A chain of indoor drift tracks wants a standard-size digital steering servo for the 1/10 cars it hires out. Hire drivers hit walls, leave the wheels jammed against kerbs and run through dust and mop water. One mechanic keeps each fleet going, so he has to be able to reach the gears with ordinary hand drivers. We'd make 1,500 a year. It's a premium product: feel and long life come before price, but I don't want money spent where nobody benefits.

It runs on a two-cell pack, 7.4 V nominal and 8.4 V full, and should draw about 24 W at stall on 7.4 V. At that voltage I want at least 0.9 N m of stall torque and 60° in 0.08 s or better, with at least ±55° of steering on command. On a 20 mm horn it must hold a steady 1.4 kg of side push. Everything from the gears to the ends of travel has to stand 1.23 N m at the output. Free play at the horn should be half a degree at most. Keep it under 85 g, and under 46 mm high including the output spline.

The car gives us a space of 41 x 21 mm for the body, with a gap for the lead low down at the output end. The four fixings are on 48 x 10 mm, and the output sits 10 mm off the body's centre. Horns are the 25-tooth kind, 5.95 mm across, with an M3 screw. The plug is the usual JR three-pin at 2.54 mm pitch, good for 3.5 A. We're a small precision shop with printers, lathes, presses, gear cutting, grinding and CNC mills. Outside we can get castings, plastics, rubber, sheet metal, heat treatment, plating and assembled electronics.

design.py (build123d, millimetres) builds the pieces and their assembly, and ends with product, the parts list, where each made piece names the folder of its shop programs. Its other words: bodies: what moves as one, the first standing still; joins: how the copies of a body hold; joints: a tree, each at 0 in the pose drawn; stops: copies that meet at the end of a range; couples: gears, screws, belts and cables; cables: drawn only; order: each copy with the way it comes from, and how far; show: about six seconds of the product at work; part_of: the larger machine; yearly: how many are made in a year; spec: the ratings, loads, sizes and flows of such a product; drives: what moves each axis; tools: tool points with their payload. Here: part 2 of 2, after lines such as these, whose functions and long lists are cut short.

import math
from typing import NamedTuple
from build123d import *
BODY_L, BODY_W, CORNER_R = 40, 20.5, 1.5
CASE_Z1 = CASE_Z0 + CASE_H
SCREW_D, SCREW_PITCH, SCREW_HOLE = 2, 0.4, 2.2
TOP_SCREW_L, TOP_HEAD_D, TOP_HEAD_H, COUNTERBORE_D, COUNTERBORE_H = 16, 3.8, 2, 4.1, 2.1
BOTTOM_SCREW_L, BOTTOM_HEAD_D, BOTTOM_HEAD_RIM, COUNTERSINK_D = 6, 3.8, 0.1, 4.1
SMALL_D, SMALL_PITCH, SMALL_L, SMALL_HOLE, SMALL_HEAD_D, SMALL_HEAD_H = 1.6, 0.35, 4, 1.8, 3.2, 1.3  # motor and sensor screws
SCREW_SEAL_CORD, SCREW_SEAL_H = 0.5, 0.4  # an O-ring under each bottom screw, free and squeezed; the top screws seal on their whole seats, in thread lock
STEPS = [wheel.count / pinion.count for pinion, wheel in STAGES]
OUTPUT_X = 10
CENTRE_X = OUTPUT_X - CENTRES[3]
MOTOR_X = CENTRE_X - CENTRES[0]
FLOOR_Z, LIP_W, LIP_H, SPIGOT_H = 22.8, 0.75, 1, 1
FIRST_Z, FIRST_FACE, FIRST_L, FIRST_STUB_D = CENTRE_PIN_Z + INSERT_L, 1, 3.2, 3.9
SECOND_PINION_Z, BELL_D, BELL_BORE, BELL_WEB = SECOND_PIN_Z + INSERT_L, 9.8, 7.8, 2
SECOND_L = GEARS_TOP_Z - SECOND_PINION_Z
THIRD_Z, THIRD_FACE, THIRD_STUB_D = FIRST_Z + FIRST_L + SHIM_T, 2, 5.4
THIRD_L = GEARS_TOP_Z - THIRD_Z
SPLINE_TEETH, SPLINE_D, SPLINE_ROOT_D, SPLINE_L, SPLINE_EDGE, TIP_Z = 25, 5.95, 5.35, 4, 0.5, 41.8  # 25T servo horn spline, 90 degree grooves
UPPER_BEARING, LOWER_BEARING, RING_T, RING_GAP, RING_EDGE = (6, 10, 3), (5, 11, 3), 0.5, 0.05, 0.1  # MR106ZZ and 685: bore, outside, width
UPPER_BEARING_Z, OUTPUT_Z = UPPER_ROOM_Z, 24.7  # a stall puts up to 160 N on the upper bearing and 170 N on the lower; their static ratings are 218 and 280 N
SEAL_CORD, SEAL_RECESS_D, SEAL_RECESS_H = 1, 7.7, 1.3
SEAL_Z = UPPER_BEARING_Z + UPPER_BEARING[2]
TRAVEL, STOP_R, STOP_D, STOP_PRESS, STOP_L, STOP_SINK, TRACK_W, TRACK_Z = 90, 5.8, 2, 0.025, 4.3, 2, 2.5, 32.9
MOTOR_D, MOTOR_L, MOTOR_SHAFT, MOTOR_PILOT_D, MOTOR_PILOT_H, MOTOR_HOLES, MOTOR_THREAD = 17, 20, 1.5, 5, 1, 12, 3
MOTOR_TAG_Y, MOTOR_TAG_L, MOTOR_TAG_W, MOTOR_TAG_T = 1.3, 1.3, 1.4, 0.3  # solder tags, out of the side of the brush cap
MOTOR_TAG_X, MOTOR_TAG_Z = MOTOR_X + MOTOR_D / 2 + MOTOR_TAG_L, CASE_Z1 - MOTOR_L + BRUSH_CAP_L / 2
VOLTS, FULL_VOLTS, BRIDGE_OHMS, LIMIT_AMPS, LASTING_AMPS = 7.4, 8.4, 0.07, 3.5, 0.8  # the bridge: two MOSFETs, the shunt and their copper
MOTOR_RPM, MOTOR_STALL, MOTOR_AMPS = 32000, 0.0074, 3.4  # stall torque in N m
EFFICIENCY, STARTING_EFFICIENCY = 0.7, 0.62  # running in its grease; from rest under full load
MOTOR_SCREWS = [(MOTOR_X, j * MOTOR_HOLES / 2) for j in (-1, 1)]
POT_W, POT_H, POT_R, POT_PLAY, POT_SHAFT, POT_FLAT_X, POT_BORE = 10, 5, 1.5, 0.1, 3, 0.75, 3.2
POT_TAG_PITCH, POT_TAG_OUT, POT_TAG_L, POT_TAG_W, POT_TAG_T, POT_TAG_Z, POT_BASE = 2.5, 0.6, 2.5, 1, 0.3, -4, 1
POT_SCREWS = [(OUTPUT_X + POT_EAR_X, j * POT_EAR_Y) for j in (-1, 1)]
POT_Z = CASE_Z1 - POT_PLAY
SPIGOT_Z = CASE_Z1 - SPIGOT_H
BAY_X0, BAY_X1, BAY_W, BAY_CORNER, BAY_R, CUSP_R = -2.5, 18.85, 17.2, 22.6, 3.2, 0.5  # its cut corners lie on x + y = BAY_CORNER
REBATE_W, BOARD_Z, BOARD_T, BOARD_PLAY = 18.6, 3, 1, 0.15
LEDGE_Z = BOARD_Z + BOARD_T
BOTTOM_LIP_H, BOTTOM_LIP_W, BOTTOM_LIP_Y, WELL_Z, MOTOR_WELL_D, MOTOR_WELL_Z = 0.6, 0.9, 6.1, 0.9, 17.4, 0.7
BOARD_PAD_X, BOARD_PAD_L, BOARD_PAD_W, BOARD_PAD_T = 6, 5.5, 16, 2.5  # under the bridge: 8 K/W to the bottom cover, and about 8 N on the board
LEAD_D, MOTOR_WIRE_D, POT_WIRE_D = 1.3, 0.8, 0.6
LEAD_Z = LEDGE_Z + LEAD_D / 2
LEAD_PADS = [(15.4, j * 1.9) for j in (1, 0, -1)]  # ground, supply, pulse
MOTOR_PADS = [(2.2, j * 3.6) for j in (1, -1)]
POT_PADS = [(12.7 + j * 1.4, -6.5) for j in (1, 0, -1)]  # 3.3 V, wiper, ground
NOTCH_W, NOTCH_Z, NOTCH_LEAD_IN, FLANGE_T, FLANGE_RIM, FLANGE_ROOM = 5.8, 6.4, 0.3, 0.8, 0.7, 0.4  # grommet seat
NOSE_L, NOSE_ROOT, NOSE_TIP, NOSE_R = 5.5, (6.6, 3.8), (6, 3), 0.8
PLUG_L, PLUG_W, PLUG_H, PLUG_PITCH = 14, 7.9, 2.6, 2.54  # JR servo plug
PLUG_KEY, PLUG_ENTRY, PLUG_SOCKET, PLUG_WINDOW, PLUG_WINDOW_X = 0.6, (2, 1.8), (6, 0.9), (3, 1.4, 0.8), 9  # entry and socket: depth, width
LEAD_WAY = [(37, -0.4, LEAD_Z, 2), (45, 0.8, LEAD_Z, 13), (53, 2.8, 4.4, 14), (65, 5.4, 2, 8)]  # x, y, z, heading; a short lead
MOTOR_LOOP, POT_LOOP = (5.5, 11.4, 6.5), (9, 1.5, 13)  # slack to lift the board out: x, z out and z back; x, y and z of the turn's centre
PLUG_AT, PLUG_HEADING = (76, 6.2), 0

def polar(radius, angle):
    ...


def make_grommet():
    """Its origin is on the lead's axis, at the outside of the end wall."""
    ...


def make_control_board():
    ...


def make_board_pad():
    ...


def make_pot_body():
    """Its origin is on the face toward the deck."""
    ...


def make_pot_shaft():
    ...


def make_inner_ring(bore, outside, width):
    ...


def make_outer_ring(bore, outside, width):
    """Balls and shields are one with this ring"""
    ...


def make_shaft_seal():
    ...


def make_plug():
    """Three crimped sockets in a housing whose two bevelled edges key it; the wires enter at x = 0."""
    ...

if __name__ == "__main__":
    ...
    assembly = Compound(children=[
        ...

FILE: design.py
        Location((OUTPUT_X, 0, UPPER_BEARING_Z)) * make_outer_ring(*UPPER_BEARING),  # Upper bearing outer ring-1
        Location((OUTPUT_X, 0, OUTPUT_Z)) * make_inner_ring(*LOWER_BEARING),  # Lower bearing inner ring-1
        Location((OUTPUT_X, 0, OUTPUT_Z)) * make_outer_ring(*LOWER_BEARING),  # Lower bearing outer ring-1
        Location((OUTPUT_X, 0, SEAL_Z + SEAL_RECESS_H - SEAL_CORD / 2)) * make_shaft_seal(),  # Shaft seal-1
        Location((OUTPUT_X, 0, POT_Z)) * make_pot_body(),  # Potentiometer body-1
        Location((OUTPUT_X, 0, POT_Z)) * make_pot_shaft(),  # Potentiometer shaft-1
        Location((0, 0, BOARD_Z)) * make_control_board(),  # Control board-1
        Location((BOARD_PAD_X, 0, WELL_Z)) * make_board_pad(),  # Thermal pad-1
        Location((BODY_L / 2, 0, LEAD_Z)) * make_grommet(),  # Grommet-1
        Location((*PLUG_AT, 0), (0, 0, PLUG_HEADING)) * make_plug(),  # Servo plug-1
    ])


def way(x, y, z, heading, aside):
    """A point of one core of the flat lead, aside of its middle."""
    along = polar(1, math.radians(heading))
    return ["case", [x - aside * along[1], y + aside * along[0], z], [*along, 0]]


def lead_core(pad, side, colour):
    into_plug = polar(PLUG_ENTRY[0], math.radians(PLUG_HEADING))
    through = [["case", [*pad, LEAD_Z], [1, -0.3 * side, 0]], way(BAY_X1 - FLANGE_T, 0, LEAD_Z, 0, side * LEAD_D), way(BODY_L / 2 + NOSE_L, 0, LEAD_Z, 0, side * LEAD_D),
               *[way(*point, side * LEAD_D) for point in LEAD_WAY], way(*PLUG_AT, PLUG_H / 2, PLUG_HEADING, side * PLUG_PITCH),
               way(PLUG_AT[0] + into_plug[0], PLUG_AT[1] + into_plug[1], PLUG_H / 2, PLUG_HEADING, side * PLUG_PITCH)]
    return {"d": LEAD_D, "finish": f"{colour} plastic", "through": through}


def wire(d, colour, points):
    return {"d": d, "finish": f"{colour} plastic", "through": [["case", *point] for point in points]}


def motor_wire(pad, side, colour):
    """It rises through the board's notch, runs out into the bay, turns back and goes down into its pad."""
    x, high, low = MOTOR_LOOP
    rise, bend, out_y = MOTOR_TAG_X - MOTOR_WIRE_D / 2, (high - low) / 2, side * MOTOR_TAG_Y
    drift = (pad[1] - out_y) / (math.pi * bend)
    return wire(MOTOR_WIRE_D, colour, [
        ([rise, out_y, MOTOR_TAG_Z + MOTOR_TAG_W / 2], [0, 0, 1]), ([rise, out_y, low], [0, 0, 1]), ([x, out_y, high], [1, 0, 0]),
        ([x + bend, (out_y + pad[1]) / 2, low + bend], [0, drift, -1]), ([pad[0] + low - LEDGE_Z, pad[1], low], [-1, 0, 0]), ([*pad, LEDGE_Z], [0, 0, -1])])


def pot_wire(pad, side, colour):
    """It swings out under the potentiometer, crosses the bay and goes down into its pad."""
    x, y, z = POT_LOOP
    tag = [OUTPUT_X - POT_W / 2 - POT_TAG_OUT, side * POT_TAG_PITCH, POT_Z + POT_TAG_Z - POT_TAG_L]
    bend = pad[0] - x
    return wire(POT_WIRE_D, colour, [(tag, [1, 1, -0.7]), ([x, y + bend, z], [1, 0, 0]), ([pad[0], y, z], [0, -1, 0]), ([*pad, LEDGE_Z], [0, 0, -1])])


def hinge(name, moves, x, z, **more):
    return {"name": name, "type": "hinge", "on": "case", "moves": moves, "at": [x, 0, z], "axis": [0, 0, 1], **more}


def put(*copies, travel, side=1):
    return {"put": list(copies), "from": [0, 0, side], "travel": travel}


def first(*copies):
    return {"put": list(copies)}


def made(folder, material, finish):
    return {"folder": folder, "material": material, "finish": finish}


def thread(male, d, pitch, start, end):
    return {"male": male, "d": d, "pitch": pitch, "from": list(start), "to": list(end)}


ALLOY, GEAR_STEEL, SILVER = "aluminium 6061-T6", "case-hardening steel 16MnCr5", "#cfd0c8 anodised aluminium"
MOTOR = f"coreless brushed DC motor {MOTOR_D} x {MOTOR_L}, {VOLTS} V, {MOTOR_RPM} rpm, stall {1000 * MOTOR_STALL:g} mN m at {MOTOR_AMPS} A, knurled shaft {MOTOR_SHAFT}, side tags on the brush cap"
POT = "servo potentiometer 10 x 10, 5k linear, 220 deg, two ears, shaft 3 with one flat"
UPPER, LOWER = "ball bearing MR106ZZ 6 x 10 x 3, clearance MC5", "ball bearing 685 open 5 x 11 x 3, clearance MC5"
RATIO = math.prod(STEPS)
TORQUE_PER_AMP = MOTOR_STALL / MOTOR_AMPS * RATIO  # N m at the output, before the gears' loss
MOTOR_OHMS = VOLTS / MOTOR_AMPS
CIRCUIT_OHMS = MOTOR_OHMS + BRIDGE_OHMS
RATED = round(TORQUE_PER_AMP * LASTING_AMPS * EFFICIENCY, 2)
PEAK = round(TORQUE_PER_AMP * VOLTS / CIRCUIT_OHMS * STARTING_EFFICIENCY, 2)
FULL_PEAK = round(TORQUE_PER_AMP * min(LIMIT_AMPS, FULL_VOLTS / CIRCUIT_OHMS) * EFFICIENCY, 2)  # the most that teeth, bearings and stops must bear
HORN_R = 0.02  # m
COMMANDED = 62  # degrees each way, at 800 and 2200 microseconds; only a hand turns the output on to its stops

product = {
    "name": "Standard-size digital HV steering servo",
    "yearly": 1500,
    "part_of": "1/10 radio-controlled drift car",
    "pieces": {
        "Gear cover": made("gear_cover", ALLOY, SILVER),
        "Gear deck": {**made("gear_deck", ALLOY, "#3d97c4 anodised aluminium"), "threads": [thread(False, SMALL_D, SMALL_PITCH, (*at, SPIGOT_Z), (*at, FLOOR_Z)) for at in POT_SCREWS]},
        "Middle case": made("middle_case", ALLOY, SILVER),
        "Bottom cover": made("bottom_cover", ALLOY, SILVER),
        "Gasket": made("gasket", "silicone", "black rubber"),
        "Badge": made("badge", "brass C260", "#e6cfae gold"),
        "Grommet": made("grommet", "rubber NBR", "black rubber"),
        "Pin bridge": made("pin_bridge", ALLOY, "aluminium"),
        "Pin insert": made("pin_insert", "brass C360", "brass"),
        "Centre pin": made("centre_pin", "stainless steel 420", "ground steel"),
        "Second pin": made("second_pin", "stainless steel 420", "ground steel"),
        "Stop pin": made("stop_pin", "stainless steel 420", "ground steel"),
        "Motor pinion": made("motor_pinion", "alloy steel 42CrMo4", "steel"),  # left at 30 HRC as sold, so that the shaft's knurl bites
        "First wheel": made("first_wheel", GEAR_STEEL, "steel"),  # wheels and pinions are case-hardened; a stall presses their flanks with up to 1550 MPa
        "First pinion": made("first_pinion", GEAR_STEEL, "steel"),
        "Second wheel": made("second_wheel", GEAR_STEEL, "steel"),
        "Second pinion": made("second_pinion", GEAR_STEEL, "steel"),
        "Third wheel": made("third_wheel", GEAR_STEEL, "steel"),
        "Third pinion": made("third_pinion", GEAR_STEEL, "steel"),
        "Output gear": made("output_gear", "stainless steel 420", "stainless steel"),  # from QT800 bar; the wheel's teeth are hardened, and the horn's thread stays tough
        "Sensor coupler": made("sensor_coupler", "acetal (POM)", "white plastic"),
        "Control board": made("control_board", "FR4", "green"),
        "Thermal pad": {"bought": f"thermal gap filler pad {BOARD_PAD_L} x {BOARD_PAD_W} x {BOARD_PAD_T}, 3 W/mK, 30 Shore 00, insulating, self-adhesive",
                        "material": "silicone", "finish": "grey rubber", "grams": 0.6},
        "Motor can": {"bought": MOTOR, "material": "steel", "finish": "nickel", "grams": 18.5,
                      "threads": [thread(False, SMALL_D, SMALL_PITCH, (0, y, 0), (0, y, -MOTOR_THREAD)) for _, y in MOTOR_SCREWS]},
        "Motor rotor": {"bought": MOTOR, "material": "steel", "finish": "copper", "grams": 2.5},
        "Potentiometer body": {"bought": POT, "material": "PBT-GF30", "finish": "black plastic", "grams": 0.9},
        "Potentiometer shaft": {"bought": POT, "material": "stainless steel", "finish": "steel", "grams": 0.5},
        "Upper bearing inner ring": {"bought": UPPER, "material": "bearing steel", "finish": "steel", "grams": 0.2},
        "Upper bearing outer ring": {"bought": UPPER, "material": "bearing steel", "finish": "steel", "grams": 0.5},
        "Lower bearing inner ring": {"bought": LOWER, "material": "bearing steel", "finish": "steel", "grams": 0.2},
        "Lower bearing outer ring": {"bought": LOWER, "material": "bearing steel", "finish": "steel", "grams": 0.95},
        "Shaft seal": {"bought": "ORING 6x1", "material": "rubber NBR", "finish": "black rubber"},
        "Screw seal": {"bought": f"ORING {SCREW_D}x{SCREW_SEAL_CORD}", "material": "rubber NBR", "finish": "black rubber"},
        "Thrust shim": {"bought": "shim washer 2 x 3 x 0.1, hardened stainless steel", "material": "stainless spring steel 301", "finish": "steel", "grams": 0.003},
        "Top screw": {"bought": f"ISO4762 M2x{TOP_SCREW_L}", "finish": "blackened steel"},
        "Bottom screw": {"bought": "countersunk screw ISO 7046 M2 x 6, cross recess", "material": "steel 8.8", "finish": "blackened steel", "grams": 0.17,
                         "threads": [thread(True, SCREW_D, SCREW_PITCH, (0, 0, -1), (0, 0, -BOTTOM_SCREW_L))]},
        "Small screw": {"bought": f"ISO7045 M1.6x{SMALL_L}", "finish": "zinc steel"},
        "Servo plug": {"bought": "JR servo plug, 3 pins, 2.54 pitch, keyed, 3.5 A", "material": "PA6", "finish": "black plastic", "grams": 0.5},
    },
    "bodies": {
        "case": ["Middle case-1"],
        "output": ["Output gear-1", "Stop pin-1", "Sensor coupler-1", "Potentiometer shaft-1", "Upper bearing inner ring-1", "Lower bearing outer ring-1"],  # the inner ring goes along by friction only
        "third gear": ["Third wheel-1", "Third pinion-1"],
        "second gear": ["Second wheel-1", "Second pinion-1"],
        "first gear": ["First wheel-1", "First pinion-1"],
        "rotor": ["Motor rotor-1", "Motor pinion-1"],
    },
    "joins": [
        ["Badge-1", "Gear cover-1", "glue"], ["Thermal pad-1", "Control board-1", "glue"],
        ["Pin insert-1", "Gear deck-1", "press"], ["Pin insert-2", "Pin bridge-1", "press"], ["Pin insert-3", "Gear cover-1", "press"], ["Pin insert-4", "Gear cover-1", "press"],
        ["Centre pin-1", "Pin insert-1", "press"], ["Second pin-1", "Pin insert-2", "press"], ["Motor pinion-1", "Motor rotor-1", "press"],
        ["First pinion-1", "First wheel-1", "press"], ["Second pinion-1", "Second wheel-1", "press"], ["Third pinion-1", "Third wheel-1", "press"],
        ["Stop pin-1", "Output gear-1", "press"], ["Sensor coupler-1", "Output gear-1", "press"], ["Potentiometer shaft-1", "Sensor coupler-1", "press"],
        ["Upper bearing outer ring-1", "Gear cover-1", "press"], ["Lower bearing outer ring-1", "Output gear-1", "press"],
    ],
    "joints": [
        hinge("output", "output", OUTPUT_X, UPPER_BEARING_Z, range=[-TRAVEL, TRAVEL]),
        hinge("third gear", "third gear", CENTRE_X, THIRD_Z + THIRD_L / 2),
        hinge("second gear", "second gear", MOTOR_X, SECOND_PINION_Z + SECOND_L / 2),
        hinge("first gear", "first gear", CENTRE_X, FIRST_Z + FIRST_L / 2),
        hinge("rotor", "rotor", MOTOR_X, CASE_Z1),
    ],
    "stops": [{"joint": "output", "at": end, "between": ["Stop pin-1", "Gear cover-1"]} for end in (-TRAVEL, TRAVEL)],
    "couples": [
        {"follows": "third gear", "drive": "output", "ratio": -STEPS[3], "between": ["Third pinion-1", "Output gear-1"]},
        {"follows": "second gear", "drive": "third gear", "ratio": -STEPS[2], "between": ["Second pinion-1", "Third wheel-1"]},
        {"follows": "first gear", "drive": "second gear", "ratio": -STEPS[1], "between": ["First pinion-1", "Second wheel-1"]},
        {"follows": "rotor", "drive": "first gear", "ratio": -STEPS[0], "between": ["Motor pinion-1", "First wheel-1"]},
    ],
    "drives": [{"joint": "output", "by": ["Motor can-1", "Motor rotor-1"], "rated": RATED, "peak": PEAK, "speed": round(6 * MOTOR_RPM / RATIO), "brake": False}],
    "tools": [{"on": "Output gear-1", "at": [OUTPUT_X, 0, TIP_Z], "payload_kg": round(RATED / HORN_R / 9.81, 1)}],
    # Battery rail: 6.0 to 8.4 V from the receiver, 3.5 A at most, by the plug and the red and black 22 AWG cores to J1; it feeds the bridge and its gate drivers U1 and U4.
    # Logic rail: 3.3 V, 15 mA at most, from the regulator U3, for the controller U2 and the potentiometer.
    # Motor: the H-bridge Q1 to Q4, MOSFETs of 12 A and 20 milliohms, by the pads M1 and two 26 AWG wires. They lose 0.5 W at stall, and bear the 7.5 A of a reversal at full speed.
    # Motor current: the shunt R3, to the controller's ADC on its 0.55 V reference, 54 mA a count. The firmware holds it to 3.5 A, brakes on the low side before it reverses,
    # and eases a long stall by the sum of the current's square and the controller's own temperature sensor, to spare the winding.
    # Potentiometer: the controller's ADC, by the pads RV1 and three 30 AWG wires.
    # Command pulse: the white core, to J1 and the controller's timer. A servo has no brake and no stop button, and its inner wires are soldered.
    "cables": [
        *[lead_core(pad, side, colour) for pad, side, colour in zip(LEAD_PADS, (1, 0, -1), ("black", "red", "white"))],
        *[motor_wire(pad, side, colour) for pad, side, colour in zip(MOTOR_PADS, (1, -1), ("red", "black"))],
        *[pot_wire(pad, side, colour) for pad, side, colour in zip(POT_PADS, (1, 0, -1), ("red", "yellow", "green"))],
    ],
    "order": [
        {"group": "first gear", "steps": [first("First wheel-1"), put("First pinion-1", travel=4)]},
        {"group": "second gear", "steps": [first("Second wheel-1"), put("Second pinion-1", travel=5)]},
        {"group": "third gear", "steps": [first("Third wheel-1"), put("Third pinion-1", side=-1, travel=5)]},
        {"group": "output gear", "steps": [first("Output gear-1"), put("Stop pin-1", travel=8), put("Sensor coupler-1", side=-1, travel=7),
                                           put("Lower bearing inner ring-1", "Lower bearing outer ring-1", side=-1, travel=14)]},
        {"group": "motor", "steps": [first("Motor can-1", "Motor rotor-1"), put("Motor pinion-1", travel=4)]},  # its wires are soldered on at the bench, and so are the potentiometer's
        {"group": "bridge", "steps": [first("Pin bridge-1"), put("Pin insert-2", travel=4), put("Second pin-1", travel=8)]},
        {"group": "cover", "steps": [first("Gear cover-1"), put("Pin insert-3", "Pin insert-4", side=-1, travel=17), put("Shaft seal-1", side=-1, travel=19),
                                     put("Upper bearing inner ring-1", "Upper bearing outer ring-1", side=-1, travel=21)]},
        {"group": "deck", "steps": [
            first("Gear deck-1"), put("Pin insert-1", travel=8), put("Centre pin-1", travel=12), put("Gasket-2", side=-1, travel=6), put("Gasket-3", travel=14),
            put("Potentiometer body-1", "Potentiometer shaft-1", side=-1, travel=16), put("Small screw-3", "Small screw-4", side=-1, travel=24),
            put("@first gear", travel=25), put("@motor", side=-1, travel=14), put("@bridge", travel=14), put("Small screw-1", "Small screw-2", travel=22)]},  # all four screws with thread lock
        {"group": "bottom", "steps": [first("Bottom cover-1"), put("Gasket-1", travel=5)]},
        first("Middle case-1"), put("@deck", travel=42),  # the five wires hang out of the case's lower mouth
        put("@second gear", travel=76), put("Thrust shim-1", travel=73),
        put("@output gear", travel=70),  # the sensor's flat and the stop pin both face the lead
        put("@third gear", travel=82), put("Thrust shim-2", "Thrust shim-3", travel=86),  # teeth, pins, shims and the open bearing are greased
        put("@cover", travel=112), put(*[f"Top screw-{k}" for k in (1, 2, 3, 4)], travel=138),  # to 0.25 N m, with low-strength thread lock
        # The case is turned over. Grommet and lead come on the board; the five wires are led through their holes, and soldered on the open side once it lies on its ledge.
        put("Grommet-1", "Control board-1", side=-1, travel=16), put("Thermal pad-1", side=-1, travel=23), put("@bottom", side=-1, travel=36),
        put(*[f"Screw seal-{k}" for k in (1, 2, 3, 4)], side=-1, travel=42), put(*[f"Bottom screw-{k}" for k in (1, 2, 3, 4)], side=-1, travel=52),  # with low-strength thread lock
        put("Badge-1", travel=122), put("Servo plug-1", travel=10),
    ],
    "show": [{"move": {"output": angle}, "seconds": seconds} for angle, seconds in ((45, 0.7), (-45, 1), (COMMANDED, 1.3), (-COMMANDED, 1.6), (20, 0.9), (0, 0.5))],
    "spec": {
        "size": [None, None, TIP_Z],
        "grams": 70,
        "volts": VOLTS, "watts": round(VOLTS ** 2 / CIRCUIT_OHMS),
        "mates": [["Output gear-1", "M3"]],
        "loads": [{"joint": "output", "newton_metres": FULL_PEAK}],
    },
}
